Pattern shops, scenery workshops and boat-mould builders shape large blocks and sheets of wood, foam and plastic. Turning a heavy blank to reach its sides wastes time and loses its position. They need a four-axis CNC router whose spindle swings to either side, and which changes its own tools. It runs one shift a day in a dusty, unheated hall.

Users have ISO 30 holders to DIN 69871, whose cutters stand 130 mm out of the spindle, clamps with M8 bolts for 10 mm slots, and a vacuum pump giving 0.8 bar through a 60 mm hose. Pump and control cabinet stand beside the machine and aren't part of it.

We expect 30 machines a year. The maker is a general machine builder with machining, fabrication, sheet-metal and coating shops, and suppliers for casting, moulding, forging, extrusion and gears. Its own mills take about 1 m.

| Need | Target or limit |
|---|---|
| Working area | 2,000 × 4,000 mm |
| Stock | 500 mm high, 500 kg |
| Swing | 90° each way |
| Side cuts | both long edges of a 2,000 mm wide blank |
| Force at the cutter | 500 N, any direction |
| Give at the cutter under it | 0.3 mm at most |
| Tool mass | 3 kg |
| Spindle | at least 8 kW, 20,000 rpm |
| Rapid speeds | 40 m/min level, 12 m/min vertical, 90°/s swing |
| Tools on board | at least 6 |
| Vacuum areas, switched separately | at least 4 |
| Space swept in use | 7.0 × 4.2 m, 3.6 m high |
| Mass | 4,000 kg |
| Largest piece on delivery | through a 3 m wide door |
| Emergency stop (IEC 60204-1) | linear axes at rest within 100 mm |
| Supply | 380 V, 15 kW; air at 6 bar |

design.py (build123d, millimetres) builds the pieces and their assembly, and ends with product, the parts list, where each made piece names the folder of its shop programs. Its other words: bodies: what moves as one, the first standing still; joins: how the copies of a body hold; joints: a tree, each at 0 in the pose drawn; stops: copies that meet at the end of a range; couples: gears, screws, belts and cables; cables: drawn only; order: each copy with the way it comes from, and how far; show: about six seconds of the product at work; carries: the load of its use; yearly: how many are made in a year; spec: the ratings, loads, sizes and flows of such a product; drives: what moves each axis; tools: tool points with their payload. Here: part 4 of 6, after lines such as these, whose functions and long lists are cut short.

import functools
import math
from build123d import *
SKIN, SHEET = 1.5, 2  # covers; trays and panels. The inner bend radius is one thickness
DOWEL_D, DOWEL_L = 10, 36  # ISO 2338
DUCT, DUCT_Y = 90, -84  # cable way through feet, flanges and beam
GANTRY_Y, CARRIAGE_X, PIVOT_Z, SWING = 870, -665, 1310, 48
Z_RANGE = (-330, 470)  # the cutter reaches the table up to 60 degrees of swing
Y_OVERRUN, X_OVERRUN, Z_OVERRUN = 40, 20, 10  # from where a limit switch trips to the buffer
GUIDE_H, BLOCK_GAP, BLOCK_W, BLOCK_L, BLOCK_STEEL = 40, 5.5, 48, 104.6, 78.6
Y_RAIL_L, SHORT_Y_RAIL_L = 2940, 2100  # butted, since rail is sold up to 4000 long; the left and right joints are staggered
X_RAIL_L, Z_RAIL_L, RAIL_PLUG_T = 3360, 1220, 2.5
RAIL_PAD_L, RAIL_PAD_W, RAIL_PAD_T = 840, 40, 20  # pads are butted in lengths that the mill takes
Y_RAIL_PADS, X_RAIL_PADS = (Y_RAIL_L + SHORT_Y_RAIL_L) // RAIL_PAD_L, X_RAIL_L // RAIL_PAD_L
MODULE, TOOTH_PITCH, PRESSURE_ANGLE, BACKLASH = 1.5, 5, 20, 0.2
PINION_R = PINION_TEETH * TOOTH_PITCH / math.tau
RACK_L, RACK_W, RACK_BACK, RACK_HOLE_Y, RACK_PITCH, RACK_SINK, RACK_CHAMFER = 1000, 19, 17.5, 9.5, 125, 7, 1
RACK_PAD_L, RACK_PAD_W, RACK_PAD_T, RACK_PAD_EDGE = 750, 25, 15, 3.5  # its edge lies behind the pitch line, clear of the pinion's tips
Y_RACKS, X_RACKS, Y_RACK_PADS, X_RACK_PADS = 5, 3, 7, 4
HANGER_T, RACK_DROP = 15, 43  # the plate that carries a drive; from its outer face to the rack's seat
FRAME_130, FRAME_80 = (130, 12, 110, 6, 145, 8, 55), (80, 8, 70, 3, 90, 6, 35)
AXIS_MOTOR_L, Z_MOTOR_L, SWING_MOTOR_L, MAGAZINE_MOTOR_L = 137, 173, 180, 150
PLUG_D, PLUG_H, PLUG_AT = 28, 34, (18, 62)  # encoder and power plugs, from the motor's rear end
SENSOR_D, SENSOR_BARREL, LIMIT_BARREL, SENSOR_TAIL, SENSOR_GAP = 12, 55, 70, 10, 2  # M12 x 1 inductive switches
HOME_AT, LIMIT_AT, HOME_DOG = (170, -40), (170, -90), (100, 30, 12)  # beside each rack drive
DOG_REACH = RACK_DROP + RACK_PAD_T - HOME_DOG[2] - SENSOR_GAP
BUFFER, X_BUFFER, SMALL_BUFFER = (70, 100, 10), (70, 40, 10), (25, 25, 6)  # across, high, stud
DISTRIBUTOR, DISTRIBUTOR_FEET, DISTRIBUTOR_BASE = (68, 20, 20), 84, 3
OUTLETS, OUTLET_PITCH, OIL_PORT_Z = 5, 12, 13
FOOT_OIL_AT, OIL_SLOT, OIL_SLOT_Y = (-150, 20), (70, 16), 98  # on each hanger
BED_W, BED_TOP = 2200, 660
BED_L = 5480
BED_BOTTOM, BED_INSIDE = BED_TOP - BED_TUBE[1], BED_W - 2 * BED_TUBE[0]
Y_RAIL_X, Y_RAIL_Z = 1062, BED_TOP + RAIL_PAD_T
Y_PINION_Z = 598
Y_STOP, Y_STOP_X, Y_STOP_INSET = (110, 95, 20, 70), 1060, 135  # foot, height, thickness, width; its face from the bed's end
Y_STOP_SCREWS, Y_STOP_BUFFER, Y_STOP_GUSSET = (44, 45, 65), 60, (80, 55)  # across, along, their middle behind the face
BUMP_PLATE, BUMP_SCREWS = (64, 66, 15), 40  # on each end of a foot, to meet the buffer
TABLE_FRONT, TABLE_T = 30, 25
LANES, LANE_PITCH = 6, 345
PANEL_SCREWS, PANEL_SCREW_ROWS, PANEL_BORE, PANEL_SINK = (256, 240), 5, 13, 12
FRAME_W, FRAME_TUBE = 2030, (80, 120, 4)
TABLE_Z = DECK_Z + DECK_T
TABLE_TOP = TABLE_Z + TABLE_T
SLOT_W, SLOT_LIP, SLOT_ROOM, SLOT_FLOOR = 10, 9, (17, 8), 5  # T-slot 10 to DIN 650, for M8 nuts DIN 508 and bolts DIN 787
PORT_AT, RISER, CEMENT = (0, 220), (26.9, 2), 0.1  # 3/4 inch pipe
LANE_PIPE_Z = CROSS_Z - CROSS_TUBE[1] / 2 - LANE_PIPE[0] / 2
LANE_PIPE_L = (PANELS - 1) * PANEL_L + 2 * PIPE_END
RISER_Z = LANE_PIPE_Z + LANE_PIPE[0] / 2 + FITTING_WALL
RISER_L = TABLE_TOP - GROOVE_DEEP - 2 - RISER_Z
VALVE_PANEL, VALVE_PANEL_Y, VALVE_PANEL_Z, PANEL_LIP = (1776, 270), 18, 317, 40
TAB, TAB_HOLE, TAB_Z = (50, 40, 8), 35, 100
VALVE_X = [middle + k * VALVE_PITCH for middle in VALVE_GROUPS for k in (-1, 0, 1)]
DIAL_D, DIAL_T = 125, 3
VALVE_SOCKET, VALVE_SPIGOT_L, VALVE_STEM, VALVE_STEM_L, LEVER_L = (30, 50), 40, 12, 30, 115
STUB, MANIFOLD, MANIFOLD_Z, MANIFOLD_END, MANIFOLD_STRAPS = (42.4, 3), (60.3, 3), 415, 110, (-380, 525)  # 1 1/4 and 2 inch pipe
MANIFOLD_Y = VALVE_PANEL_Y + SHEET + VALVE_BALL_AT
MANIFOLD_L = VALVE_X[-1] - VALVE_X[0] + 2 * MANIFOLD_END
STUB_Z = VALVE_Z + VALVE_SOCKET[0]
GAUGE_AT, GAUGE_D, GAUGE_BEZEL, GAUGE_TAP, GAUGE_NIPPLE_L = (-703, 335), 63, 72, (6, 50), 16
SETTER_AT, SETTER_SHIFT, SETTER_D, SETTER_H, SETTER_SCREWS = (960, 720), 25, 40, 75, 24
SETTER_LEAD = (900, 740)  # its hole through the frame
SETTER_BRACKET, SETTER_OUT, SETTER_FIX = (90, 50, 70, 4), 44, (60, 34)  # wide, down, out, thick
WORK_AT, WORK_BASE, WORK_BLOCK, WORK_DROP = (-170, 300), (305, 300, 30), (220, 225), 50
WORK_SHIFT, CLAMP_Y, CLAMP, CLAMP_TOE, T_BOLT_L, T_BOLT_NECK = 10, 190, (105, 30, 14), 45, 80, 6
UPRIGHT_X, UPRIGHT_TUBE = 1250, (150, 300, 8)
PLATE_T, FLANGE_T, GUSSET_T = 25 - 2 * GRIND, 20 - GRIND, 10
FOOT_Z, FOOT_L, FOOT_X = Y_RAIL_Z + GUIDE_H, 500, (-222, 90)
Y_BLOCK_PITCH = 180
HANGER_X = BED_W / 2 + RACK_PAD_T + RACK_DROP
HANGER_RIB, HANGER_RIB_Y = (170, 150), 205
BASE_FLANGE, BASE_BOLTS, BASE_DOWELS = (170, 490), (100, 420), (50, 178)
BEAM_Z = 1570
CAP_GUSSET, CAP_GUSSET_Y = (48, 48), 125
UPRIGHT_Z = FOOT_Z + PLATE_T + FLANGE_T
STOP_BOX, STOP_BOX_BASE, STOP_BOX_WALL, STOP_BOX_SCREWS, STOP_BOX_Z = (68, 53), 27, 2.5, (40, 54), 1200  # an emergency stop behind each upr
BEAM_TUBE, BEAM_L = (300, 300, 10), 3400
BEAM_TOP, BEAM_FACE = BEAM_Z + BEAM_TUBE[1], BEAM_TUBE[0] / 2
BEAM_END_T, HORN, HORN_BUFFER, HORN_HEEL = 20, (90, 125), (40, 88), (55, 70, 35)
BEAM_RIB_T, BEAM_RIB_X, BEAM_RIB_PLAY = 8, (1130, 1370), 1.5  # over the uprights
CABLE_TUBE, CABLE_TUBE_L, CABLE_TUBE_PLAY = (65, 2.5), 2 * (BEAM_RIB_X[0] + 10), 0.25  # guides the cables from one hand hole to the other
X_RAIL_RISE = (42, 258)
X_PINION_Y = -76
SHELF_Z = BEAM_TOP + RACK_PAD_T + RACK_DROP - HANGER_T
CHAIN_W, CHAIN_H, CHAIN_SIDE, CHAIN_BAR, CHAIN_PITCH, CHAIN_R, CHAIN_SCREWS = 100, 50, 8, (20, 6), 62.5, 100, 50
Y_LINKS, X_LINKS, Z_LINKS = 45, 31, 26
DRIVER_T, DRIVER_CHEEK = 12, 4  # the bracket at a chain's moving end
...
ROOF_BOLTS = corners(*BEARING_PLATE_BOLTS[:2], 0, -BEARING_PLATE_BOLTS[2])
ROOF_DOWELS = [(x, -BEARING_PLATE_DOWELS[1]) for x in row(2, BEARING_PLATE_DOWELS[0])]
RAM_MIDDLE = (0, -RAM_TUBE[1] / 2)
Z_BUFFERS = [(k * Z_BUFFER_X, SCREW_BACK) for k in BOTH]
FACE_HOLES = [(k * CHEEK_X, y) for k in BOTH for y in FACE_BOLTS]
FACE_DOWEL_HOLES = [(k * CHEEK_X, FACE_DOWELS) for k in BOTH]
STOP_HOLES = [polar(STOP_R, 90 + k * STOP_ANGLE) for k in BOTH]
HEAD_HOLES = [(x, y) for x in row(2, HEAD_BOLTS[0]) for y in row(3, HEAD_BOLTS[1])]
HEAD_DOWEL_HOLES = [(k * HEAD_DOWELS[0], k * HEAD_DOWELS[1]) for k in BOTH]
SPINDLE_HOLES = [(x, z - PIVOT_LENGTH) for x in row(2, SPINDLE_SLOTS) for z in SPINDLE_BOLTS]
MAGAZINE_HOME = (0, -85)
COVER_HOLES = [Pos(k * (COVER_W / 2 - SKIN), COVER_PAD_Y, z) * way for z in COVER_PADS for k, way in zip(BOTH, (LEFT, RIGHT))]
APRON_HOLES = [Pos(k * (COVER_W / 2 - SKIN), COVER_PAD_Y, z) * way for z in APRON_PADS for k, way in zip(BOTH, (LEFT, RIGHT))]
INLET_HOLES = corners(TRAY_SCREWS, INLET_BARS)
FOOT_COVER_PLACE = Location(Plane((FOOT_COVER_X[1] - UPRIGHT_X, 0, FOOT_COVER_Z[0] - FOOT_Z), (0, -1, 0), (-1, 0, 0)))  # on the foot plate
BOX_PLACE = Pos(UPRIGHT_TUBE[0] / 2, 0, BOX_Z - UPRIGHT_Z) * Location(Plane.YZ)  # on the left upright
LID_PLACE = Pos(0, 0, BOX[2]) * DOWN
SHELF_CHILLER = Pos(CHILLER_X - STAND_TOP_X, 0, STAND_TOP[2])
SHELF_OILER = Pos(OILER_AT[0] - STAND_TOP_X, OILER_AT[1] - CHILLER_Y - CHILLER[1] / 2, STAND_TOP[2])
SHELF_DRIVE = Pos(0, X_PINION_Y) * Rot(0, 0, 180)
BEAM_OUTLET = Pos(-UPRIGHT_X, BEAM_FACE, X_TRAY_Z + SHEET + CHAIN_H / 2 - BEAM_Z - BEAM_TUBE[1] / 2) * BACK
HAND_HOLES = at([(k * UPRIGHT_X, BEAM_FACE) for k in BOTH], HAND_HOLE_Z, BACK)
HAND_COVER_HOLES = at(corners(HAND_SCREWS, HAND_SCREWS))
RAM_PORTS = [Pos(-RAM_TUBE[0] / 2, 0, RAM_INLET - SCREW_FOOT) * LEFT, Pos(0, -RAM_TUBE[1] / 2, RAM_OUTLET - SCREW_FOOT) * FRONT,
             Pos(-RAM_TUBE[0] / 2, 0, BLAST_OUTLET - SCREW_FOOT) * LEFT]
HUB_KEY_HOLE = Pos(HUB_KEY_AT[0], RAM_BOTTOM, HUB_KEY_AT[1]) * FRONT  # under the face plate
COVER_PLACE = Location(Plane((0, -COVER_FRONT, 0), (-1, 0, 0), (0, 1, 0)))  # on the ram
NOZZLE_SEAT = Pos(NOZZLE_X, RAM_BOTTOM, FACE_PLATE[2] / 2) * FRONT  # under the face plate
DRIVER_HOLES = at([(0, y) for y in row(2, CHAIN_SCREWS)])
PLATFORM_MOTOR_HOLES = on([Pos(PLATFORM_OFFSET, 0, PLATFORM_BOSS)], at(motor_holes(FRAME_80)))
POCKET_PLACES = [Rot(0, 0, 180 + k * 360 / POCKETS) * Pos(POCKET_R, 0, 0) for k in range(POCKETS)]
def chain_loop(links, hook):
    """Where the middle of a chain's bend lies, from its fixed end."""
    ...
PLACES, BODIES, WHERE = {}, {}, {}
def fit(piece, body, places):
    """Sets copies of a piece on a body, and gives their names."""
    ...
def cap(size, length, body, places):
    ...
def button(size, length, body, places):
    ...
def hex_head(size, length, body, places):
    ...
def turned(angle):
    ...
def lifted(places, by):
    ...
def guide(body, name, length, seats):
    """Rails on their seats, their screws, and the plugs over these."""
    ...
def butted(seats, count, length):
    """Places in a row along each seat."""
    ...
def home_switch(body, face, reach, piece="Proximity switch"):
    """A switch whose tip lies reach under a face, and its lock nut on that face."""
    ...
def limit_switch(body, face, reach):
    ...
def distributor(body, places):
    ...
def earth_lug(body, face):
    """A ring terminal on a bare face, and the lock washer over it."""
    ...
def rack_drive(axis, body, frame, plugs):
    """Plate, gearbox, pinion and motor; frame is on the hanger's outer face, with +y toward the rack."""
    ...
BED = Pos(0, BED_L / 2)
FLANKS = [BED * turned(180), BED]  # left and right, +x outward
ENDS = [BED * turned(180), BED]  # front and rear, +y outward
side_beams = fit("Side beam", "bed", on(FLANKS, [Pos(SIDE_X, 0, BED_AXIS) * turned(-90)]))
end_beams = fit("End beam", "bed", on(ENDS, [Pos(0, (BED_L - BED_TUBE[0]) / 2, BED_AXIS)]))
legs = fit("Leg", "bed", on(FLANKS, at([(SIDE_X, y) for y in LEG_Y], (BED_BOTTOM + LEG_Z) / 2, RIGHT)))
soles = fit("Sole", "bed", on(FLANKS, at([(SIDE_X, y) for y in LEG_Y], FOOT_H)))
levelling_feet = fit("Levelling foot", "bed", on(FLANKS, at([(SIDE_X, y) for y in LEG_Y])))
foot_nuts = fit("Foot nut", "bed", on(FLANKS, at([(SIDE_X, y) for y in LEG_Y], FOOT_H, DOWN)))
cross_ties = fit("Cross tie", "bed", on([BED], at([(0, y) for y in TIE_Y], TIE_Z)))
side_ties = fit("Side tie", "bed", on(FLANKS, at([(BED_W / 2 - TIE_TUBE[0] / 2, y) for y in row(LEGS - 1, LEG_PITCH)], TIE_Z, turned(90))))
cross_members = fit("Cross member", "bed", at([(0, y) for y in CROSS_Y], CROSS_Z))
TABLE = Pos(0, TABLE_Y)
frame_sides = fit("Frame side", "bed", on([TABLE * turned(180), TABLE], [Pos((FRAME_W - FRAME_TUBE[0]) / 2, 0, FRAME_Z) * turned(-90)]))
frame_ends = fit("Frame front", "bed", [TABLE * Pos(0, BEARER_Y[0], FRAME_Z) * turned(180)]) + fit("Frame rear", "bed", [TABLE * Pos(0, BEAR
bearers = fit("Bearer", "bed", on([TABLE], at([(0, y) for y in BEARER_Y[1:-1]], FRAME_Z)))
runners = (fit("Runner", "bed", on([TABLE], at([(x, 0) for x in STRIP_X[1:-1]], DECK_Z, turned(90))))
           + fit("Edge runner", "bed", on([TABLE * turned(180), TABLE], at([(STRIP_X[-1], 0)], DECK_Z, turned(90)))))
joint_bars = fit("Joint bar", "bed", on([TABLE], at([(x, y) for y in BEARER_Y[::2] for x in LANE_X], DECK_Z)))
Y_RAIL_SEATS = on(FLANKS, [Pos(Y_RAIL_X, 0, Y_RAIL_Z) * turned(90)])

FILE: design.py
Y_RACK_SEATS = on(FLANKS, [Pos(BED_W / 2 + RACK_PAD_T, 0, Y_PINION_Z + PINION_R) * Location(Plane.YZ)])
y_rail_pads = fit("Y rail pad", "bed", butted(Y_RAIL_SEATS, Y_RAIL_PADS, RAIL_PAD_L))
y_rack_pads = fit("Y rack pad", "bed", butted(Y_RACK_SEATS, Y_RACK_PADS, RACK_PAD_L))
y_racks = fit("Rack", "bed", butted(Y_RACK_SEATS, Y_RACKS, RACK_L))
y_rack_screws = cap(6, 20, "bed", on(Y_RACK_SEATS, at(rack_holes(Y_RACKS * RACK_L), RACK_W - RACK_SINK)))
Y_STOPS = on(ENDS, at([(k * Y_STOP_X, BED_L / 2 - Y_STOP_INSET) for k in BOTH], BED_TOP + Y_STOP[2], turned(180)))
y_stop_pads, y_stop_feet, y_stop_posts = (fit(piece, "bed", Y_STOPS) for piece in ("Y stop pad", "Y stop foot", "Y stop post"))
y_stop_gussets = fit("Y stop gusset", "bed", on(Y_STOPS, [Pos(GUSSET_T / 2, -Y_STOP[2], Y_STOP[2]) * turned(-90) * FRONT]))
y_stop_screws = hex_head(12, 35, "bed", on(Y_STOPS, at(Y_STOP_HOLES, Y_STOP[2])))
y_buffers = fit("Buffer", "bed", on(Y_STOPS, at([(0, 0, Y_STOP_BUFFER)], way=BACK)))
Y_END = Y_STOP_INSET + BUFFER[1] + BUMP_PLATE[2] + FOOT_L / 2
Y_RANGE = (Y_END - GANTRY_Y, BED_L - Y_END - GANTRY_Y)
y_dogs = fit("Home dog", "bed", [Pos(k * BED_W / 2, Y_END + k * HOME_AT[0] + HOME_DOG[0] / 2, Y_PINION_Z + HOME_AT[1]) * way * turned(90) for k, way in zip(BOTH, (LEFT, RIGHT))])
Y_TRIP = BED_L / 2 - Y_END - Y_OVERRUN
y_limit_dogs = fit("Home dog", "bed", on([BED], at([(-BED_W / 2, k * (Y_TRIP + HOME_DOG[0] / 2) - LIMIT_AT[0]) for k in BOTH], Y_PINION_Z + LIMIT_AT[1], LEFT * turned(90))))
y_tray_bars = fit("Tray bar", "bed", at([(-BED_W / 2, y) for y in (*row(2, INLET_BARS, INLET_Y), *Y_TRAY_BARS)], Y_TRAY_Z, turned(180)))
Y_TRAY_PLACE, INLET_PLACE = Pos(Y_CHAIN_X, Y_CHAIN_START, Y_TRAY_Z) * turned(90), Pos(Y_CHAIN_X, INLET_Y, Y_TRAY_Z)
y_tray = fit("Y tray", "bed", [Y_TRAY_PLACE * Pos(k * Y_TRAY[1], 0) for k in range(TRAY_SECTIONS)])
y_tray_screws = button(6, 10, "bed", at([(x, y) for y in Y_TRAY_BARS for x in row(2, TRAY_SCREWS, Y_CHAIN_X)], Y_TRAY_Z + SHEET))
Y_CHAIN, Y_HOOK = Y_TRAY_PLACE * Pos(0, 0, SHEET + CHAIN_H / 2), GANTRY_Y + Y_CHAIN_HOOK - Y_CHAIN_START
y_chain = fit("Y chain", "bed", [Y_CHAIN])
y_chain_screws = button(6, 8, "bed", on([Y_TRAY_PLACE], at(CHAIN_HOLES, 0, DOWN)))
inlet = fit("Connector box", "bed", [INLET_PLACE])
inlet_screws = cap(6, 16, "bed", on([INLET_PLACE], at(INLET_HOLES, 6)))
BED_LUG = WHERE[y_tray_bars[0]] * Pos(*BED_EARTH) * turned(180)
bed_lug = earth_lug("bed", BED_LUG)
bed_earth_screw = button(5, 10, "bed", lifted([BED_LUG], EARTH_LUG[1] + EARTH_WASHER[2]))

# ---------------------------------------------------------------- table, vacuum and work
STRIPS = on([TABLE], at([(x, 0) for x in STRIP_X], TABLE_Z, turned(90)))
VACUUM_PANELS = on([TABLE], at([(x, y) for x in LANE_X for y in PORT_Y], TABLE_Z))
strips = fit("T-slot strip", "bed", STRIPS)
strip_screws = button(5, 12, "bed", on(STRIPS, at(STRIP_HOLES, SLOT_FLOOR)))
vacuum_panels = fit("Vacuum panel", "bed", VACUUM_PANELS)
panel_screws = fit("Flanged screw M5x20", "bed", on(VACUUM_PANELS, at(PANEL_HOLES, TABLE_T - PANEL_SINK)))
LANE_PIPES = [TABLE * Pos(x + PORT_AT[0], PORT_AT[1] - LANE_PIPE_L / 2, LANE_PIPE_Z) * BACK for x in LANE_X]
lane_pipes = fit("Lane pipe", "bed", LANE_PIPES)
lane_caps = fit("Lane cap", "bed", lifted(LANE_PIPES, LANE_PIPE_L))
lane_saddles = fit("Lane saddle", "bed", on(VACUUM_PANELS, at([PORT_AT], LANE_PIPE_Z - TABLE_Z)))
lane_straps = fit("Lane strap", "bed", on(PLACES["Cross member"], LANE_STRAPS))
lane_strap_screws = button(6, 8, "bed", lifted(on(PLACES["Lane strap"], [LANE_STRAP_HOLE]), SHEET))
risers = fit("Riser", "bed", on(VACUUM_PANELS, at([PORT_AT], RISER_Z - TABLE_Z)))
port_sleeves = fit("Port sleeve", "bed", on(VACUUM_PANELS, at([PORT_AT])))
port_plugs = fit("Port plug", "bed", lifted(PLACES["Riser"], RISER_L))
PANEL_FACE = Pos(0, VALVE_PANEL_Y, VALVE_PANEL_Z) * FRONT
VALVES = on([PANEL_FACE], at(VALVE_HOLES, -SHEET))
tabs = fit("Tab", "bed", [PANEL_FACE * Pos(k * BED_INSIDE / 2, j * TAB_Z, -SHEET) * turned(90 + 90 * k) for k in BOTH for j in BOTH])
valve_panel = fit("Valve panel", "bed", [PANEL_FACE * Rot(0, 180, 0)])
valve_panel_screws = button(5, 10, "bed", on([PANEL_FACE], at(TAB_HOLES)))
valve_bodies = fit("Valve body", "bed", on(VALVES, [turned(180)]))
valve_dials = fit("Valve dial", "bed", lifted(VALVES, SHEET))
valve_nuts = fit("Valve nut", "bed", lifted(VALVES, SHEET + DIAL_T))
VALVE_NAMES = [f"valve {k + 1}" for k in range(LANES)]
valve_plugs = [fit("Valve plug", name, [place * turned(180)])[0] for name, place in zip(VALVE_NAMES, VALVES)]
valve_levers = [fit("Valve lever", name, lifted([place], VALVE_STEM_L - 6))[0] for name, place in zip(VALVE_NAMES, VALVES)]
lever_screws = [button(5, 10, name, lifted([place], VALVE_STEM_L))[0] for name, place in zip(VALVE_NAMES, VALVES)]
MANIFOLD_PLACE = Pos(VALVE_X[0] - MANIFOLD_END, MANIFOLD_Y, MANIFOLD_Z) * RIGHT
valve_stubs = fit("Valve stub", "bed", at([(x, MANIFOLD_Y) for x in VALVE_X], STUB_Z))
manifold = fit("Manifold", "bed", [MANIFOLD_PLACE])
manifold_saddles = fit("Manifold saddle", "bed", at([(x, MANIFOLD_Y) for x in VALVE_X], MANIFOLD_Z, DOWN * turned(90)))
manifold_straps = fit("Manifold strap", "bed", on(PLACES["End beam"][:1], HEADER_STRAPS))
manifold_strap_screws = button(6, 10, "bed", lifted(on(PLACES["Manifold strap"], [HEADER_STRAP_HOLE]), SHEET))
manifold_cap = fit("Manifold cap", "bed", [MANIFOLD_PLACE * DOWN])
suction_elbow = fit("Suction elbow", "bed", lifted([MANIFOLD_PLACE], MANIFOLD_L))
GAUGE_NIPPLE = MANIFOLD_PLACE * Pos(MANIFOLD[0] / 2, 0, GAUGE_TAP[1]) * RIGHT
gauge_nipple = fit("Gauge nipple", "bed", [GAUGE_NIPPLE])
GAUGE = Pos(GAUGE_AT[0], VALVE_PANEL_Y, GAUGE_AT[1]) * FRONT
gauge = fit("Vacuum gauge", "bed", [GAUGE])
SETTER = Pos(SETTER_AT[0], TABLE_FRONT, SETTER_AT[1])
setter_bracket = fit("Setter bracket", "bed", [SETTER])
setter = fit("Tool setter", "bed", [SETTER * SETTER_SEAT])
setter_screws = cap(5, 12, "bed", on([SETTER * SETTER_SEAT], at(SETTER_HOLES, -SETTER_BRACKET[3], DOWN)))
setter_fixings = button(4, 10, "bed", on([SETTER], at(SETTER_FIXINGS, way=FRONT)))
grommets = fit("Grommet", "bed", [Pos(SETTER_LEAD[0], TABLE_FRONT + y, SETTER_LEAD[1]) * way for y, way in ((0, FRONT), (FRAME_TUBE[0], BACK))])
workpiece = fit("Workpiece", "bed", at([WORK_AT], TABLE_TOP))
CLAMPS = [Pos(STRIP_X[2], CLAMP_Y, TABLE_TOP) * turned(180), Pos(STRIP_X[3], CLAMP_Y, TABLE_TOP)]
t_bolts = fit("T-bolt", "bed", lifted(CLAMPS, -SLOT_LIP))
strap_clamps = fit("Strap clamp", "bed", CLAMPS)
clamp_nuts = fit("Nut M8", "bed", lifted(CLAMPS, WORK_BASE[2] + CLAMP[2]))

# ---------------------------------------------------------------- gantry
GANTRY = Pos(0, GANTRY_Y)
SIDES = [GANTRY * turned(180), GANTRY]  # left and right, +x outward
FEET = on(SIDES, [Pos(UPRIGHT_X, 0, FOOT_Z)])
UPRIGHTS, CAPS = lifted(FEET, PLATE_T + FLANGE_T), lifted(FEET, BEAM_Z - 2 * FLANGE_T - FOOT_Z)
HANGERS = on(SIDES, [Pos(HANGER_X, 0, Y_PINION_Z) * Location(Plane.YZ)])
long_rails = guide("bed", "Y rail", Y_RAIL_L, on(Y_RAIL_SEATS, [Pos(-SHORT_Y_RAIL_L / 2, 0)]))
short_rails = guide("bed", "Short Y rail", SHORT_Y_RAIL_L, on(Y_RAIL_SEATS, [Pos(Y_RAIL_L / 2, 0)]))
y_rails, y_rail_screws, y_rail_plugs = (long + short for long, short in zip(long_rails, short_rails))
y_blocks = fit("Guide block", "gantry", on(FEET, at(Y_BLOCKS, -GUIDE_H, turned(90))))
foot_plates = fit("Foot plate", "gantry", FEET)
foot_grommets = fit("Duct grommet", "gantry", on(FEET, at([(0, DUCT_Y)], 0, DOWN)))
foot_screws = cap(6, 30, "gantry", on(FEET, at(Y_BLOCK_HOLES, PLATE_T)))
bump_plates = fit("Bump plate", "gantry", on(FEET, BUMP_SEATS))
bump_screws = cap(8, 20, "gantry", on(FEET, on(BUMP_SEATS, at(BUMP_HOLES, BUMP_PLATE[2] - 9))))
hangers = fit("Hanger", "gantry", HANGERS)
hanger_ribs = fit("Hanger rib", "gantry", on(FEET, at([(HANGER_X - UPRIGHT_X, k * HANGER_RIB_Y - GUSSET_T / 2) for k in BOTH], 0, BACK)))
left_drive, right_drive = rack_drive("left", "gantry", HANGERS[0], 180), rack_drive("right", "gantry", HANGERS[1], 90)
y_limit = limit_switch("gantry", HANGERS[0] * Pos(*LIMIT_AT), DOG_REACH)
foot_distributors, foot_distributor_screws = distributor("gantry", on(HANGERS, [FOOT_OIL]))
HOOK = GANTRY * Pos(-HANGER_X, Y_CHAIN_HOOK + CHAIN_PITCH / 2, HOOK_Z) * turned(-90)
chain_hook = fit("Chain hook", "gantry", [HOOK])
hook_screws = cap(6, 16, "gantry", on([HANGERS[0]], at([(-x, y) for x, y in HOOK_HOLES], HOOK_T)))
Y_DRIVER = GANTRY * Pos(Y_CHAIN_X, Y_CHAIN_HOOK + CHAIN_PITCH / 2, HOOK_Z) * turned(90)
y_driver = fit("Y chain driver", "gantry", [Y_DRIVER])
y_hook_screws = button(6, 16, "gantry", on([Y_DRIVER], lifted(DRIVER_HOLES, HOOK_T)))
foot_covers = fit("Foot cover", "gantry", on(FEET, [FOOT_COVER_PLACE]))
foot_cover_screws = button(5, 10, "gantry", on(FEET, lifted(FOOT_COVER_HOLES, SKIN)))
base_flanges = fit("Base flange", "gantry", lifted(FEET, PLATE_T))
base_bolts = cap(16, 40, "gantry", on(UPRIGHTS, at(corners(*BASE_BOLTS))))
base_dowels = fit("Dowel", "gantry", on(FEET, at(BASE_DOWEL_HOLES, PLATE_T - DOWEL_L / 2)))
uprights = fit("Left upright", "gantry", UPRIGHTS[:1]) + fit("Right upright", "gantry", UPRIGHTS[1:])
STOP_BOXES = [upright * stop_box_seat(k) for upright, k in zip(UPRIGHTS, BOTH)]
stop_boxes, stop_buttons = fit("Stop box", "gantry", STOP_BOXES), fit("Stop button", "gantry", STOP_BOXES)
stop_box_lids = fit("Stop box lid", "gantry", on(STOP_BOXES, [Pos(0, 0, STOP_BOX[1]) * DOWN]))
stop_box_screws = button(4, 10, "gantry", on(STOP_BOXES, at(STOP_BOX_HOLES, STOP_BOX_WALL)))
stop_box_grommets = fit("Grommet", "gantry", lifted(STOP_BOXES, STOP_BOX_WALL))
base_gussets = fit("Base gusset", "gantry", on(UPRIGHTS, [turned(90 * k) * Pos(UPRIGHT_TUBE[1] / 2, GUSSET_T / 2) * FRONT for k in BOTH]))
cap_gussets = fit("Cap gusset", "gantry", on(CAPS, [turned(a) * Pos(UPRIGHT_TUBE[0] / 2, k * CAP_GUSSET_Y - GUSSET_T / 2) * BACK for a in (0, 180) for k in BOTH]))
cap_flanges = fit("Cap flange", "gantry", CAPS)
cap_bolts = cap(12, 35, "gantry", on(CAPS, at(CAP_HOLES, 0, DOWN)))
cap_dowels = fit("Dowel", "gantry", on(CAPS, at(CAP_DOWEL_HOLES, FLANGE_T + DOWEL_L / 2, DOWN)))
beam_pads = fit("Beam pad", "gantry", lifted(CAPS, FLANGE_T))
BEAM = GANTRY * Pos(0, 0, BEAM_Z + BEAM_TUBE[1] / 2)
beam = fit("Beam", "gantry", [BEAM])
beam_ribs = fit("Beam rib", "gantry", on([BEAM], at([(k * x, 0) for x in BEAM_RIB_X for k in BOTH], -BEAM_RIB_PLAY, Location(Plane.YZ))))
TUBE_MIDDLE = BEAM * Pos(0, 0, -BEAM_RIB_PLAY - CABLE_TUBE_PLAY) * RIGHT
cable_tube = fit("Cable tube", "gantry", lifted([TUBE_MIDDLE], -CABLE_TUBE_L / 2))
tube_grommets = fit("Large grommet", "gantry", lifted([TUBE_MIDDLE * DOWN, TUBE_MIDDLE], CABLE_TUBE_L / 2))
HAND_COVERS = on([BEAM], HAND_HOLES)
hand_covers = fit("Hand hole cover", "gantry", HAND_COVERS)
hand_cover_screws = button(6, 10, "gantry", on(HAND_COVERS, lifted(HAND_COVER_HOLES, SHEET)))
beam_grommet = fit("Duct grommet", "gantry", [BEAM * BEAM_OUTLET])
BEAM_ENDS = on([GANTRY], at([(k * (BEAM_L + BEAM_END_T) / 2, 0) for k in BOTH], BEAM_Z, Location(Plane.YZ)))
beam_ends = fit("Beam end", "gantry", BEAM_ENDS)
horn_heels = fit("Horn heel", "gantry", on([GANTRY], at([(k * (BEAM_L - HORN_HEEL[0]) / 2, HORN[0] - BEAM_FACE) for k in BOTH], BEAM_TOP)))
x_buffers = fit("X buffer", "gantry", [GANTRY * Pos(k * BEAM_L / 2, HORN_BUFFER[0] - BEAM_FACE, BEAM_TOP + HORN_BUFFER[1]) * way for k, way in zip(BOTH, (RIGHT, LEFT))])
X_END = (BEAM_L - SHELF_W) / 2 - X_BUFFER[1]
X_RANGE = (-X_END - CARRIAGE_X, X_END - CARRIAGE_X)
X_RAIL_SEATS = on([GANTRY], at([(0, -BEAM_FACE - RAIL_PAD_T, BEAM_Z + z) for z in X_RAIL_RISE], way=FRONT * turned(180)))  # with their shoulders under the rails
X_RACK_SEAT = GANTRY * Pos(0, X_PINION_Y - PINION_R, BEAM_TOP + RACK_PAD_T) * turned(180)
x_rail_pads = fit("X rail pad", "gantry", butted(X_RAIL_SEATS, X_RAIL_PADS, RAIL_PAD_L))
x_rack_pads = fit("X rack pad", "gantry", butted([X_RACK_SEAT], X_RACK_PADS, RACK_PAD_L))
x_racks = fit("Rack", "gantry", butted([X_RACK_SEAT], X_RACKS, RACK_L))
x_rack_screws = cap(6, 20, "gantry", on([X_RACK_SEAT], at(rack_holes(X_RACKS * RACK_L), RACK_W - RACK_SINK)))
x_dog = fit("Gantry dog", "gantry", [GANTRY * Pos(HOME_DOG[0] / 2 - X_END - HOME_AT[0], X_PINION_Y - HOME_AT[1], BEAM_TOP)])
x_limit_dogs = fit("Gantry dog", "gantry", on([GANTRY], at([(k * (X_END - X_OVERRUN + HOME_DOG[0] / 2) - LIMIT_AT[0], X_PINION_Y - LIMIT_AT[1]) for k in BOTH], BEAM_TOP)))
x_tray_bars = fit("Gantry tray bar", "gantry", on([GANTRY], at([(x, BEAM_FACE) for x in X_TRAY_BARS], X_TRAY_Z, turned(90))))
X_TRAY_PLACE = GANTRY * Pos(X_CHAIN_START, X_CHAIN_Y, X_TRAY_Z)
x_tray = fit("X tray", "gantry", [X_TRAY_PLACE * Pos(k * X_TRAY[1], 0) for k in range(TRAY_SECTIONS)])
x_tray_screws = button(6, 10, "gantry", on([GANTRY], at([(x, y) for x in X_TRAY_BARS for y in row(2, TRAY_SCREWS, X_CHAIN_Y)], X_TRAY_Z + SHEET)))
X_CHAIN, X_HOOK = X_TRAY_PLACE * Pos(0, 0, SHEET + CHAIN_H / 2), CARRIAGE_X - CHAIN_PITCH / 2 - X_CHAIN_START
x_chain = fit("X chain", "gantry", [X_CHAIN])
x_chain_screws = button(6, 8, "gantry", on([X_TRAY_PLACE], at(CHAIN_HOLES, 0, DOWN)))
chiller_brackets = fit("Chiller bracket", "gantry", on([GANTRY], at([(x, BEAM_FACE) for x in STAND_X], X_TRAY_Z, Location(Plane.YZ))))
STAND = GANTRY * Pos(STAND_TOP_X, CHILLER_Y + CHILLER[1] / 2, STAND_Z)
CHILLER_PLACE, OILER_PLACE = STAND * SHELF_CHILLER, STAND * SHELF_OILER
CHILLER_FACE = CHILLER_PLACE * Pos(0, -CHILLER[1] / 2, CHILLER_LIFT) * FRONT
chiller_shelf = fit("Chiller shelf", "gantry", [STAND])
chiller = (fit("Chiller case", "gantry", [CHILLER_PLACE]) + fit("Chiller bezel", "gantry", [CHILLER_FACE * Pos(0, sum(CHILLER_DISPLAY) / 2)])
           + fit("Chiller display", "gantry", [CHILLER_FACE * Pos(0, sum(CHILLER_DISPLAY) / 2 + CHILLER_SCREEN[2])])
           + fit("Chiller door", "gantry", [CHILLER_FACE * Pos(0, sum(CHILLER_DOOR) / 2)]))
oiler = fit("Oiler", "gantry", [OILER_PLACE])
stand_screws = cap(6, 16, "gantry", on([CHILLER_PLACE], at(CHILLER_HOLES, -STAND_TOP[2], DOWN)) + on([OILER_PLACE], at(OILER_HOLES, -STAND_TOP[2], DOWN)))
JUNCTION = UPRIGHTS[0] * BOX_PLACE
junction_box = fit("Junction box", "gantry", [JUNCTION])
junction_ends = fit("Junction end", "gantry", on([JUNCTION, JUNCTION * turned(180)], [Pos(0, BOX[1] / 2, SKIN) * FRONT]))
box_screws = button(6, 10, "gantry", on([JUNCTION], at(BOX_HOLES, SKIN)))
entry_plate = fit("Entry plate", "gantry", on([JUNCTION], at([(0, BOX_HOLE[1])], SKIN)))
standoffs = fit("Standoff", "gantry", on([JUNCTION], at(STANDOFFS)))
clinch_nuts = fit("Clinch nut", "gantry", on([JUNCTION], on(LID_HOLES, [Pos(0, 0, -SKIN) * DOWN])))
BOARD_PLACE, TERMINALS_PLACE = JUNCTION * Pos(*BOARD_AT, STANDOFF[1]), JUNCTION * Pos(0, TERMINALS_Y, STANDOFF[1])
sensor_board = fit("Sensor board", "gantry", [BOARD_PLACE])
terminal_rail = fit("Terminal rail", "gantry", [TERMINALS_PLACE])
board_screws = button(3, 6, "gantry", on([BOARD_PLACE], at(corners(*BOARD_HOLES), BOARD[2])) + on([TERMINALS_PLACE], at([(x, 0) for x in row(2, TERMINAL_FIX)], 1.5)))
junction_lid = fit("Junction lid", "gantry", [JUNCTION * LID_PLACE])
lid_gasket = fit("Lid gasket", "gantry", lifted([JUNCTION * LID_PLACE], SKIN))
BOX_LUG, LID_STUD = JUNCTION * Pos(*BOX_EARTH, SKIN), JUNCTION * LID_PLACE * Pos(*LID_EARTH) * turned(180)
box_lug, box_earth_screw = earth_lug("gantry", BOX_LUG), button(5, 10, "gantry", lifted([BOX_LUG], EARTH_LUG[1] + EARTH_WASHER[2]))
lid_stud, lid_lug = fit("Earth stud", "gantry", [LID_STUD]), earth_lug("gantry", LID_STUD * Pos(0, 0, SKIN))
lid_nut = fit("Nut M5", "gantry", lifted([LID_STUD], SKIN + EARTH_LUG[1] + EARTH_WASHER[2]))
lid_screws = button(4, 8, "gantry", on([JUNCTION], lifted(LID_HOLES, SKIN)))

# ---------------------------------------------------------------- magazine
STUB_PLACE = GANTRY * Pos(UPRIGHT_X + UPRIGHT_TUBE[0] / 2, ARM_Y, ARM_AXIS) * Location(Plane.YZ)
DECK = GANTRY * Pos(MAGAZINE_X, MAGAZINE_Y, ARM_Z)
CAROUSEL, DISC = DECK * Pos(0, 0, ARM_T), DECK * Pos(0, 0, DISC_Z - ARM_Z)
MAGAZINE_MOTOR = CAROUSEL * Pos(PLATFORM_OFFSET, 0, PLATFORM_BOSS)
arm_pad = fit("Arm pad", "gantry", [STUB_PLACE])
arm_flanges = fit("Arm flange", "gantry", lifted([STUB_PLACE], ARM_T))
arm_stub = fit("Arm stub", "gantry", lifted([STUB_PLACE], 2 * ARM_T))
stub_cap = fit("Stub cap", "gantry", lifted([STUB_PLACE], 2 * ARM_T + ARM_STUB_L))
ARM_SEATS = on([STUB_PLACE], at(corners(*ARM_BOLTS), 2 * ARM_T))
arm_washers, arm_bolts = fit("Washer M12", "gantry", ARM_SEATS), cap(12, 30, "gantry", lifted(ARM_SEATS, 2.5))
arm_deck = fit("Arm deck", "gantry", [DECK])
arm_webs = fit("Arm web", "gantry", on([GANTRY], at([(ARM_X, ARM_Y + k * ARM_WEB_Y + GUSSET_T / 2) for k in BOTH], ARM_Z + ARM_T, FRONT)))
arm_ribs = fit("Arm rib", "gantry", on([GANTRY], at([(MAGAZINE_X + x + GUSSET_T / 2, ARM_Y - ARM_WEB_Y - GUSSET_T / 2) for x in ARM_RIB_X], ARM_Z + ARM_T, turned(-90) * FRONT)))
guard_lid = fit("Guard lid", "gantry", [DECK])
guard_band = fit("Guard band", "gantry", [DECK * Pos(0, 0, -GUARD_T - GUARD_H) * turned(-GUARD_ANGLE / 2)])
guard_screws = button(6, 12, "gantry", on([DECK], at(GUARD_SCREWS, -GUARD_T, DOWN)))
platform = fit("Platform case", "gantry", [CAROUSEL]) + fit("Platform output", "carousel", [CAROUSEL]) + fit("Platform input", "magazine rotor", lifted([MAGAZINE_MOTOR], -5))
platform_screws = cap(8, 25, "gantry", on([CAROUSEL], at(corners(PLATFORM_BOLTS, PLATFORM_BOLTS), PLATFORM[1])))
magazine_motor = fit("Magazine motor stator", "gantry", [MAGAZINE_MOTOR]) + fit("Magazine motor rotor", "magazine rotor", [MAGAZINE_MOTOR])
magazine_motor_screws = cap(6, 20, "gantry", on([CAROUSEL], lifted(PLATFORM_MOTOR_HOLES, FRAME_80[1])))
magazine_switch = home_switch("gantry", CAROUSEL * Pos(*MAGAZINE_HOME), ARM_Z + ARM_T - DISC_Z - DISC_T - INDEX_PIN[1] - SENSOR_GAP)
hub = fit("Carousel hub", "carousel", lifted([DISC], DISC_T))
disc = fit("Carousel disc", "carousel", [DISC])
hub_screws = cap(8, 120, "carousel", on([DISC], at(ring(HUB_PCD, 6), 0, DOWN)))
index_pin = fit("Index pin", "carousel", on([DISC], at([MAGAZINE_HOME], DISC_T)))
index_screw = cap(6, 25, "carousel", on([DISC], at([MAGAZINE_HOME], 0, DOWN)))
FORKS = on([DISC * Pos(0, 0, DISC_T)], POCKET_PLACES)
EMPTY_POCKET = POCKETS // 2  # its tool is in the spindle
PARKED = lifted(FORKS[:EMPTY_POCKET] + FORKS[EMPTY_POCKET + 1:], FORK[2] / 2 + HOLDER_GROOVE[1])
forks = fit("Tool fork", "carousel", FORKS)
fork_plates = fit("Fork plate", "carousel", lifted(FORKS, FORK[2]))
fork_screws = button(6, 25, "carousel", on(FORKS, at(FORK_SCREWS, FORK[2] + FORK_PLATE[2])))
parked_holders = fit("Tool holder", "carousel", PARKED)

# ---------------------------------------------------------------- carriage
CARRIAGE = GANTRY * Pos(CARRIAGE_X, CARRIAGE_Y, BEAM_Z) * FRONT
SHELF = GANTRY * Pos(CARRIAGE_X, 0, SHELF_Z + HANGER_T)
CYLINDER = GANTRY * Pos(CARRIAGE_X + CYLINDER_X, CARRIAGE_Y - CYLINDER_AHEAD, BEAM_Z + CARRIAGE_H)
NUT = GANTRY * Pos(CARRIAGE_X, CARRIAGE_Y - NUT_AHEAD, BEAM_Z + NUT_RISE)
x_rails, x_rail_screws, x_rail_plugs = guide("gantry", "X rail", X_RAIL_L, X_RAIL_SEATS)
x_blocks = fit("Guide block", "carriage", on([CARRIAGE], at(X_BLOCKS, -PLATE_T - GUIDE_H)))
carriage_plate = fit("Carriage plate", "carriage", [CARRIAGE])
carriage_ribs = fit("Carriage rib", "carriage", on([CARRIAGE], at([(k * (CARRIAGE_W - CARRIAGE_RIB[1]) / 2, 0) for k in BOTH])))
carriage_distributors, carriage_distributor_screws = distributor("carriage", on([CARRIAGE], CARRIAGE_OIL))

x_block_screws = cap(6, 30, "carriage", on([CARRIAGE], at(X_BLOCK_HOLES)))
z_block_screws = cap(6, 30, "carriage", on([CARRIAGE], at(Z_BLOCK_HOLES, -PLATE_T, DOWN)))
drive_shelf = fit("Drive shelf", "carriage", [SHELF])
shelf_gussets = fit("Shelf gusset", "carriage", on([SHELF], at([(k * (SHELF_W - GUSSET_T) / 2 - GUSSET_T / 2, CARRIAGE_Y + PLATE_T) for k in BOTH], 0, Location(Plane.YZ))))
x_drive = rack_drive("x", "carriage", SHELF * SHELF_DRIVE, 180)
x_limit = limit_switch("carriage", SHELF * SHELF_DRIVE * Pos(*LIMIT_AT), DOG_REACH)
x_driver = fit("X chain driver", "carriage", [SHELF * Pos(0, X_CHAIN_Y, -HANGER_T)])
x_hook_screws = cap(6, 25, "carriage", on([SHELF], at(X_CHAIN_HOLES)))
valve_island = fit("Valve island", "carriage", on([SHELF], at([VALVE_ISLAND_AT])))
regulator = fit("Air regulator", "carriage", on([SHELF], at([REGULATOR_AT])))
air_screws = cap(5, 12, "carriage", on([SHELF], on(at([VALVE_ISLAND_AT, REGULATOR_AT]), at(AIR_HOLES, 5))))
cylinder_shelf = fit("Cylinder shelf", "carriage", [CYLINDER])
cylinder_screws = cap(8, 35, "carriage", on([CYLINDER], at(corners(CYLINDER_BOLTS, CYLINDER_BOLTS), -CYLINDER_SHELF[2], DOWN)))
nut_housing = fit("Nut housing", "carriage", [NUT])
housing_screws = cap(10, 40, "carriage", on([CARRIAGE], at(NUT_HOUSING_HOLES, -PLATE_T, DOWN)))
ball_nut_screws = cap(8, 25, "carriage", on([NUT], at(BALL_NUT_HOLES, -BALL_NUT_FLANGE[1], DOWN)))
z_switch = home_switch("carriage", CARRIAGE * Pos(0, Z_HOME_RISE, -PLATE_T) * DOWN, PLATE_T + RAM_AHEAD - SUPPORT[1] - SENSOR_GAP)
z_limit = limit_switch("carriage", CARRIAGE * Pos(*Z_LIMIT_AT, -PLATE_T) * DOWN, PLATE_T + GUIDE_H - SENSOR_GAP)
Z_CHAIN = CARRIAGE * Location(Plane((Z_CHAIN_X, Z_CHAIN_START, -PLATE_T - CHAIN_H / 2), (0, 1, 0), (0, 0, 1)))
Z_HOOK = PIVOT_Z + Z_CHAIN_HOOK - BEAM_Z - Z_CHAIN_START
z_chain = fit("Z chain", "carriage", [Z_CHAIN])
z_chain_screws = cap(6, 30, "carriage", on([CARRIAGE], at(Z_CHAIN_HOLES)))

# ---------------------------------------------------------------- ram
RAM = GANTRY * Pos(CARRIAGE_X, CARRIAGE_Y - RAM_AHEAD, PIVOT_Z)
RAM_FACE = RAM * FRONT
SCREW = RAM * Pos(0, SCREW_BACK, SCREW_TOP)
SCREW_HEAD = SCREW * Pos(0, 0, 2 * BEARING_W)
MOTOR_STAND = SCREW * Pos(0, 0, BEARING_SEAT)
Z_MOTOR = MOTOR_STAND * Pos(0, 0, STAND_H) * turned(180)
Z_RAIL_SEATS = on([RAM_FACE], at([(k * Z_RAIL_X, (RAM_BOTTOM + RAM_ROOF) / 2) for k in BOTH], -RAM_BAR_T, DOWN * turned(90)))
ram_tube = fit("Ram tube", "ram", on([RAM], at([RAM_MIDDLE], SCREW_FOOT)))
ram_grommets = [fit(piece, "ram", [WHERE[ram_tube[0]] * port])[0] for piece, port in zip(("Duct grommet", "Large grommet", "Grommet"), RAM_PORTS)]
ram_floor = fit("Ram floor", "ram", lifted([RAM], RAM_FLOOR))
ram_roof = fit("Ram roof", "ram", lifted([RAM], RAM_ROOF - RAM_PLATE_T))
z_rail_bars = fit("Z rail bar", "ram", butted(Z_RAIL_SEATS, RAM_BARS, RAM_BAR_L))
RAM_DOGS = [(-Z_RAIL_X - (RAM_BAR_W + RAM_DOG[0]) / 2, BEAM_Z + Z_LIMIT_AT[1] - PIVOT_Z - end + k * (Z_OVERRUN - RAM_DOG[1] / 2)) for k, end in zip(BOTH, Z_RANGE)]
ram_dogs = fit("Ram dog", "ram", on([RAM_FACE], at(RAM_DOGS, -RAM_BAR_T)))
cheeks = fit("Cheek", "ram", on([RAM_FACE], at([(k * CHEEK_X, 0) for k in BOTH], RAM_TUBE[1])))
ROD = RAM * Pos(CYLINDER_X, RAM_AHEAD - CYLINDER_AHEAD, ROD_LUG_TOP)
CHAIN_LUG_PLACE = RAM_FACE * Pos(Z_CHAIN_X, Z_CHAIN_HOOK + CHAIN_PITCH / 2, 2 * CHAIN_R + DRIVER_T - PLATE_T - RAM_AHEAD)
rod_lug = fit("Rod lug", "ram", [ROD])
chain_lug = fit("Chain lug", "ram", [CHAIN_LUG_PLACE])
z_driver = fit("Z chain driver", "ram", [CHAIN_LUG_PLACE * turned(90)])
z_hook_screws = button(6, 16, "ram", on([CHAIN_LUG_PLACE * turned(90)], lifted(DRIVER_HOLES, CHAIN_LUG[2])))
cover_pads, apron_pads = fit("Cover pad", "ram", on([RAM], COVER_HOLES)), fit("Apron pad", "ram", on([RAM], APRON_HOLES))
z_rails, z_rail_screws, z_rail_plugs = guide("ram", "Z rail", Z_RAIL_L, Z_RAIL_SEATS)
z_blocks = fit("Guide block", "carriage", on([CARRIAGE], at(Z_BLOCKS, GUIDE_H, DOWN * turned(90))))
cylinder = fit("Cylinder body", "carriage", [CYLINDER]) + fit("Cylinder rod", "ram", lifted([ROD], FLOATING_JOINT + ROD_LOCK_H + ROD_SPARE_THREAD))
floating_joint, rod_lock_nut = fit("Floating joint", "ram", [ROD]), fit("Rod lock nut", "ram", lifted([ROD], FLOATING_JOINT))
rod_nut = fit("Rod nut", "ram", [ROD * Pos(0, 0, -ROD_LUG[2]) * DOWN])
ball_screw = fit("Ball screw", "z screw", [SCREW]) + fit("Ball nut", "carriage", [NUT])
bearing_plate = fit("Bearing plate", "ram", lifted([RAM], RAM_ROOF))
roof_bolts = cap(10, 50, "ram", on([RAM], at(ROOF_BOLTS, RAM_ROOF + BEARING_PLATE[2])))
roof_dowels = fit("Dowel", "ram", on([RAM], at(ROOF_DOWELS, RAM_ROOF - DOWEL_L / 2)))
FIXED_BEARINGS, TAIL = on([SCREW], at([(0, 0, 0), (0, 0, BEARING_W)])), SCREW * Pos(0, 0, SCREW_FOOT - SCREW_TOP - BEARING_W)
fixed_inner, fixed_outer = fit("Fixed bearing inner ring", "z screw", FIXED_BEARINGS), fit("Fixed bearing outer ring", "ram", FIXED_BEARINGS)
tail_bearing = fit("Tail bearing inner ring", "z screw", [TAIL]) + fit("Tail bearing outer ring", "ram", [TAIL])
circlip = fit("Circlip", "z screw", lifted([TAIL], -CIRCLIP[1]))
bearing_cap = fit("Bearing cap", "ram", [SCREW_HEAD])
bearing_cap_screws = cap(5, 16, "ram", on([SCREW_HEAD], at(ring(BEARING_CAP_PCD, 4, 45), BEARING_CAP[1])))
lock_nut = fit("Lock nut", "z screw", [SCREW_HEAD])
coupling = fit("Coupling", "z screw", lifted([SCREW_HEAD], COUPLING_Z))
motor_stand = fit("Motor stand", "ram", [MOTOR_STAND])
z_motor = fit("Z motor stator", "ram", [Z_MOTOR]) + fit("Z motor rotor", "z screw", [Z_MOTOR])
z_motor_screws = cap(8, 140, "ram", on([Z_MOTOR], at(motor_holes(FRAME_130), FRAME_130[1])))
support = fit("Screw support", "ram", lifted([RAM], RAM_FLOOR))
support_shim = fit("Support shim", "ram", [RAM * Pos(0, 0, RAM_FLOOR + SUPPORT[2] / 2) * BACK])
support_screws = cap(8, 80, "ram", on([RAM], at([(x, SUPPORT[1] - 9, RAM_FLOOR + SUPPORT[2] / 2) for x in row(2, SUPPORT_BOLTS)], way=BACK)))
lower_buffers = fit("Small buffer", "ram", on([RAM], at(Z_BUFFERS, SCREW_FOOT)))
upper_buffers = fit("Small buffer", "ram", on([RAM], at(Z_BUFFERS, RAM_ROOF, DOWN)))
ram_cover, ram_apron = fit("Ram cover", "ram", [RAM * COVER_PLACE]), fit("Ram apron", "ram", [RAM * COVER_PLACE])
apron_screws = button(5, 10, "ram", on([RAM], lifted(APRON_HOLES, SKIN)))
cover_screws = button(5, 8, "ram", on([RAM], lifted(COVER_HOLES, SKIN)))
CONDUIT = RAM_FACE * Pos(0, RAM_OUTLET, COVER_FRONT)
conduit_gland = fit("Conduit gland", "ram", [CONDUIT])
gland_nut = fit("Gland nut", "ram", [CONDUIT * Pos(0, 0, -SKIN) * DOWN])

# ---------------------------------------------------------------- swing head and spindle
FACE, REDUCER = RAM_FACE * Pos(0, 0, RAM_TUBE[1]), RAM_FACE * Pos(0, 0, REDUCER_Z)
SWING_MOTOR = FACE * Rot(0, 180, 0)
HEAD = RAM_FACE * Pos(0, 0, OUTPUT_Z) * turned(SWING)
SPINDLE_SEAT = HEAD * Pos(0, 0, 2 * HEAD_PLATE[2])
SPINDLE = SPINDLE_SEAT * Pos(0, -PIVOT_LENGTH, SPINDLE_W / 2) * BACK
face_plate = fit("Face plate", "ram", [FACE])
key_plug = fit("Hole plug", "ram", [FACE * HUB_KEY_HOLE])
face_bolts = cap(10, 45, "ram", on([REDUCER], at(FACE_HOLES)))
face_dowels = fit("Dowel", "ram", on([FACE], at(FACE_DOWEL_HOLES, -DOWEL_L / 2)))
reducer = fit("Reducer case", "ram", [REDUCER]) + fit("Reducer output", "head", [REDUCER * turned(SWING)]) + fit("Reducer input", "swing rotor", [REDUCER])
reducer_bolts = cap(8, 40, "ram", on([REDUCER], at(ring(REDUCER_PCD, REDUCER_BOLTS, 180 / REDUCER_BOLTS), REDUCER_STACK[1])))
swing_motor = fit("Swing motor stator", "ram", [SWING_MOTOR]) + fit("Swing motor rotor", "swing rotor", [SWING_MOTOR])
swing_motor_screws = cap(6, 20, "ram", on([SWING_MOTOR], at(motor_holes(FRAME_80), FRAME_80[1])))
STOPS, STRIKER = on([REDUCER], at(STOP_HOLES)), HEAD * Pos(0, STOP_R) * DOWN
stop_pins, striker = fit("Stop pin", "ram", STOPS), fit("Stop pin", "head", [STRIKER])
stop_screws, striker_screw = cap(10, 40, "ram", lifted(STOPS, STOP_PIN[1] - STOP_SINK)), cap(10, 40, "head", lifted([STRIKER], STOP_PIN[1] - STOP_SINK))
swing_switch = home_switch("ram", FACE * Pos(0, STOP_R) * DOWN, OUTPUT_Z - STOP_PIN[1] - SENSOR_GAP - RAM_TUBE[1])
swing_plate = fit("Swing plate", "head", [HEAD])
output_bolts = cap(10, 25, "head", on([HEAD], at(ring(OUTPUT_PCD, 6), HEAD_PLATE[2] - 11)))
spindle_plate = fit("Spindle plate", "head", lifted([HEAD], HEAD_PLATE[2]))
head_bolts = cap(10, 40, "head", on([SPINDLE_SEAT], at(HEAD_HOLES)))
head_dowels = fit("Dowel", "head", on([HEAD], at(HEAD_DOWEL_HOLES, HEAD_PLATE[2] - DOWEL_L / 2)))
spindle = fit("Spindle housing", "head", [SPINDLE]) + fit("Spindle shaft", "spindle", [SPINDLE])
t_nut_bars = fit("T-nut bar", "head", on([SPINDLE_SEAT], at([(x, SPINDLE_BOLTS[1] - PIVOT_LENGTH) for x in row(2, SPINDLE_SLOTS)], SPINDLE_SLOT[1], DOWN)))
spindle_screws = cap(8, 25, "head", on([SPINDLE_SEAT], at(SPINDLE_HOLES, 9 - HEAD_PLATE[2], DOWN)))
nozzle = fit("Air nozzle", "ram", [FACE * NOZZLE_SEAT])
spindle_holder = fit("Tool holder", "spindle", [SPINDLE])
spindle_cutter = fit("Cutter", "spindle", lifted([SPINDLE], CUTTER[2] - HOLDER_L))


# ================================================================ cables and hoses
POWER, ENCODER, LEAD, AIR, WATER, OIL = (9, "black rubber"), (7, "dark green plastic"), (5, "black rubber"), (6, "#3535b5 plastic"), (10, "clear"), (4, "clear")
MOTORS = ("left", "right", "x", "z", "swing", "magazine")
GUARDS = ("y limit", "x limit", "z limit", "left stop", "right stop", "flow", "level", "pressure")
OIL_LINES = ["oil", "oil link", "left oil", "right oil", *[f"{side} foot oil {k}" for side in ("left", "right") for k in range(4)],
             *[f"{side} carriage oil {k}" for side in ("left", "right") for k in range(OUTLETS)]]
KINDS = {**{f"{name} {use}": kind for name in MOTORS for use, kind in (("power", POWER), ("encoder", ENCODER), ("home", LEAD))},
         "spindle power": (12, "black rubber"), "signals": (10, "grey plastic"), "mains": (8, "black rubber"), "air": (8, AIR[1]), "board": (7, "grey plastic"),
         "spindle signals": (6, "grey plastic"), "valves": (6, "grey plastic"), "chiller": (7, "black rubber"), "oiler": (7, "black rubber"),
         "water out": WATER, "water back": WATER, "release": AIR, "purge": AIR, "blast": AIR, "valve air": AIR, "balance": AIR, "gauge": AIR, "setter": LEAD,
         "conduit": (GLAND[3], "black plastic"), **{name: (50, "grey plastic") for name in VALVE_NAMES}, **{f"{name} earth": (4, "#9ac81e plastic") for name in ("bed", "gantry", "lid")},
         **{name: LEAD for name in GUARDS}, **{name: OIL for name in OIL_LINES}}
RUNS = {name: [] for name in KINDS}
LANE, LAYER, CABLE_BEND = 10.4, 13, 3.2  # pitches in a bundle; bend radius in diameters


def in_lane(lane):
    """A lane of a bundle holds one cable, two thin ones or none."""
    return lane if isinstance(lane, tuple) else (lane,) if lane else ()


def lay(body, layers, points, radius, side=(1, 0, 0), only=None):
    """Leads a bundle on through points, with round bends. Its layers of cables start out spread along side."""
    points, side = [Vector(p) for p in points], Vector(side)
    ways = [(b - a).normalized() for a, b in zip(points, points[1:])]
    stations = [(points[0], ways[0], side)]
    for corner, before, after in zip(points[1:], ways, ways[1:]):
        angle = before.get_angle(after)
        reach = radius * math.tan(math.radians(angle / 2))
        stations.append((corner - before * reach, before, side))
        side = side.rotate(Axis((0, 0, 0), before.cross(after)), angle)
        stations.append((corner + after * reach, after, side))
    stations.append((points[-1], ways[-1], side))
    for names, v in zip(layers, row(len(layers), LAYER)):
        for lane, u in zip(map(in_lane, names), row(len(names), LANE)):
            for name, w in zip(lane, row(len(lane), LAYER / 2, v)):
                for point, way, across in stations if name in (only or lane) else ():
                    via(name, body, point + across * u + way.cross(across) * w, way)


def wire(name, body, *points):
    lay(body, [[name]], points, CABLE_BEND * KINDS[name][0])


def via(name, body, point, way):
    if not RUNS[name] or (point - end_of(name)).length > 2.5:
        RUNS[name].append([body, [round(c, 1) for c in point], [round(c, 3) for c in way]])


def spot(place, x=0, y=0, z=0):
    return (place * Pos(x, y, z)).position


def plugs(name, place, frame, length):
    """A motor's two cables, each with the place of its plug, whose z points out."""
    return [(f"{name} {use}", place * Pos(0, frame[0] / 2 + PLUG_H, length - back) * BACK) for use, back in zip(("encoder", "power"), PLUG_AT)]


def tail(switch):
    return spot(WHERE[switch[0]], z=(LIMIT_BARREL if switch[0].startswith("Limit") else SENSOR_BARREL) + SENSOR_TAIL)

def end_of(name):
    return Vector(RUNS[name][-1][1])


def but(layers, *gone):
    return [name for names in layers for lane in names for name in in_lane(lane) if not name.startswith(gone)]


def through_chain(body, layers, place, links, hook, start):
    """Along the fixed run and round the bend. The moving run, which gives the slack, leads to the next body."""
    far = chain_loop(links, hook) + CHAIN_R - CHAIN_BAR[1]
    path = [spot(place, start), spot(place, far), spot(place, far, 0, 2 * CHAIN_R), spot(place, far - CHAIN_R, 0, 2 * CHAIN_R)]
    lay(body, layers, path, CHAIN_R, spot(place, 0, 1) - place.position)


Y_BUNDLE = [["x power", "x encoder", "z power", "z encoder", "spindle power", "swing encoder", "swing power", "air"],
            ["left power", "left encoder", "right power", "right encoder", "magazine power", "magazine encoder", "signals", "mains"]]
X_BUNDLE = [Y_BUNDLE[0], [("x home", "x limit"), ("z home", "z limit"), ("valves", "pressure"), "swing home", "spindle signals", "oil", "water out", "water back"]]
Z_BUNDLE = [[None, None, *Y_BUNDLE[0][2:7], None], ["release", "purge", "blast", *X_BUNDLE[1][3:5], None, *X_BUNDLE[1][6:]]]
BEAM_BUNDLE = [Y_BUNDLE[0], [*X_BUNDLE[1][:5], "left oil", ("oiler", "level"), ("chiller", "flow")]]
ACROSS = [["right power", "right encoder", "right home", ("right stop", "right oil")], ["magazine power", "magazine encoder", "magazine home"]]
BOXED = [["mains", "chiller", "oiler", "signals", "flow"], ["valves", "left home", "y limit", "spindle signals", "level"],
         ["x home", "z home", "swing home", "magazine home", "right home"], ["x limit", "z limit", "pressure", "right stop", "left stop"]]
ENTRIES = {name: (u, v) for names, v in zip(BOXED, row(len(BOXED), LAYER)) for name, u in zip(names, row(len(names), LANE))}
RISE_Y, FALL_Y, OVER_Z, BUNDLED_Z = GANTRY_Y - DUCT_Y, GANTRY_Y + DUCT_Y, FOOT_Z - 30, 1200
Y_RUN_Z, X_RUN_Y, X_RUN_Z = Y_CHAIN.position.Z + 2 * CHAIN_R, X_CHAIN.position.Y, X_CHAIN.position.Z

# ---------------------------------------------------------------- connector box, Y chain and left foot
through_chain("bed", Y_BUNDLE, Y_CHAIN, Y_LINKS, Y_HOOK, INLET_Y + INLET[1] / 2 - Y_CHAIN_START)
for name, plug in plugs("left", left_drive["motor place"], FRAME_130, AXIS_MOTOR_L):
    (x, _, z), tip = end_of(name), plug.position
    wire(name, "gantry", (x, Y_DRIVER.position.Y, z), (x, tip.Y, z), (tip.X, tip.Y, z), tip)
lay("gantry", Y_BUNDLE, [(Y_CHAIN_X, Y_DRIVER.position.Y, Y_RUN_Z), (Y_CHAIN_X, RISE_Y, Y_RUN_Z), (Y_CHAIN_X, RISE_Y, UPRIGHT_Z)], 70, WEST, but(Y_BUNDLE, "left"))

# ---------------------------------------------------------------- oil on the feet: one line to each block, and one that drips on the pinion
OIL_ENDS = [Pos(k * DISTRIBUTOR[0] / 2, 0, OIL_PORT_Z) for k in BOTH]
OIL_TURN, CAP_SIDE, CAP_MIDDLE, DRIP = DISTRIBUTOR[2] + 15, (BLOCK_W - 1.5) / 2, (BLOCK_STEEL + BLOCK_L) / 4, PINION_R + MODULE + 2
(OIL_X, OIL_Y), BLOCK_SIDE, BESIDE_RACK = FOOT_OIL_AT, Y_RAIL_X + CAP_SIDE - HANGER_X, (RACK_W - RACK_DROP - HANGER_T) / 2
for side, hanger in zip(("left", "right"), HANGERS):
    ends = [[(x, OIL_SLOT_Y, z), (x, OIL_SLOT_Y, BLOCK_SIDE)] for x, z in ((-Y_BLOCK_PITCH - CAP_MIDDLE, -45), (-CAP_MIDDLE, -45), (Y_BLOCK_PITCH - CAP_MIDDLE, -30))]
    ends.append([(OIL_X + 2 * OUTLET_PITCH, 0, BESIDE_RACK), (-DRIP, 0, RACK_W / 2 - RACK_DROP)])
    for k, (outlet, slot, end) in enumerate(zip((-1, 1, 2, 0), (-2, -1, 1, 2), ends)):
        x, y = OIL_X + slot * OUTLET_PITCH, OIL_Y + outlet * OUTLET_PITCH
        path = [(OIL_X, y, DISTRIBUTOR[2]), (OIL_X, y, OIL_TURN), (x, OIL_SLOT_Y, OIL_TURN), (x, OIL_SLOT_Y, end[0][2]), *end]
        wire(f"{side} foot oil {k}", "gantry", *[spot(hanger, *point) for point in path])
for name, k, end in zip(("right oil", "left oil"), BOTH, OIL_ENDS):  # the main line passes through the left distributor to the right one
    port, out = FOOT_OIL * end, UPRIGHT_X - HANGER_X - k * LANE
    y = port.position.Y + k * 20
    path = [port.position, (OIL_X, y, OIL_PORT_Z), (OIL_X, y, out), (DUCT_Y - 17, OIL_SLOT_Y - 20, out), (DUCT_Y - 17, UPRIGHT_Z - Y_PINION_Z, out)]
    wire(name, "gantry", *[spot(HANGERS[0], *point) for point in path])

# ---------------------------------------------------------------- junction box
PLUGS_TOP = STANDOFF[1] + BOARD[2] + BOARD_PLUG_H
TERMINAL_OF = {**{f"{name} home": Pos(*BOARD_AT) * Pos(x, -BOARD_PLUGS[0], PLUGS_TOP) for name, x in zip(MOTORS, row(len(MOTORS), BOARD_PLUGS[1]))},
               **{name: Pos(x, TERMINALS_Y, STANDOFF[1] + TERMINALS[2]) for name, x in zip(("mains", "chiller", "oiler", "board", "valves", "spindle signals", "signals"), row(7, 24))},
               **{name: Pos(x, TERMINALS_Y - LAYER, STANDOFF[1] + TERMINALS[2]) for name, x in zip(GUARDS, row(len(GUARDS), 16))}}
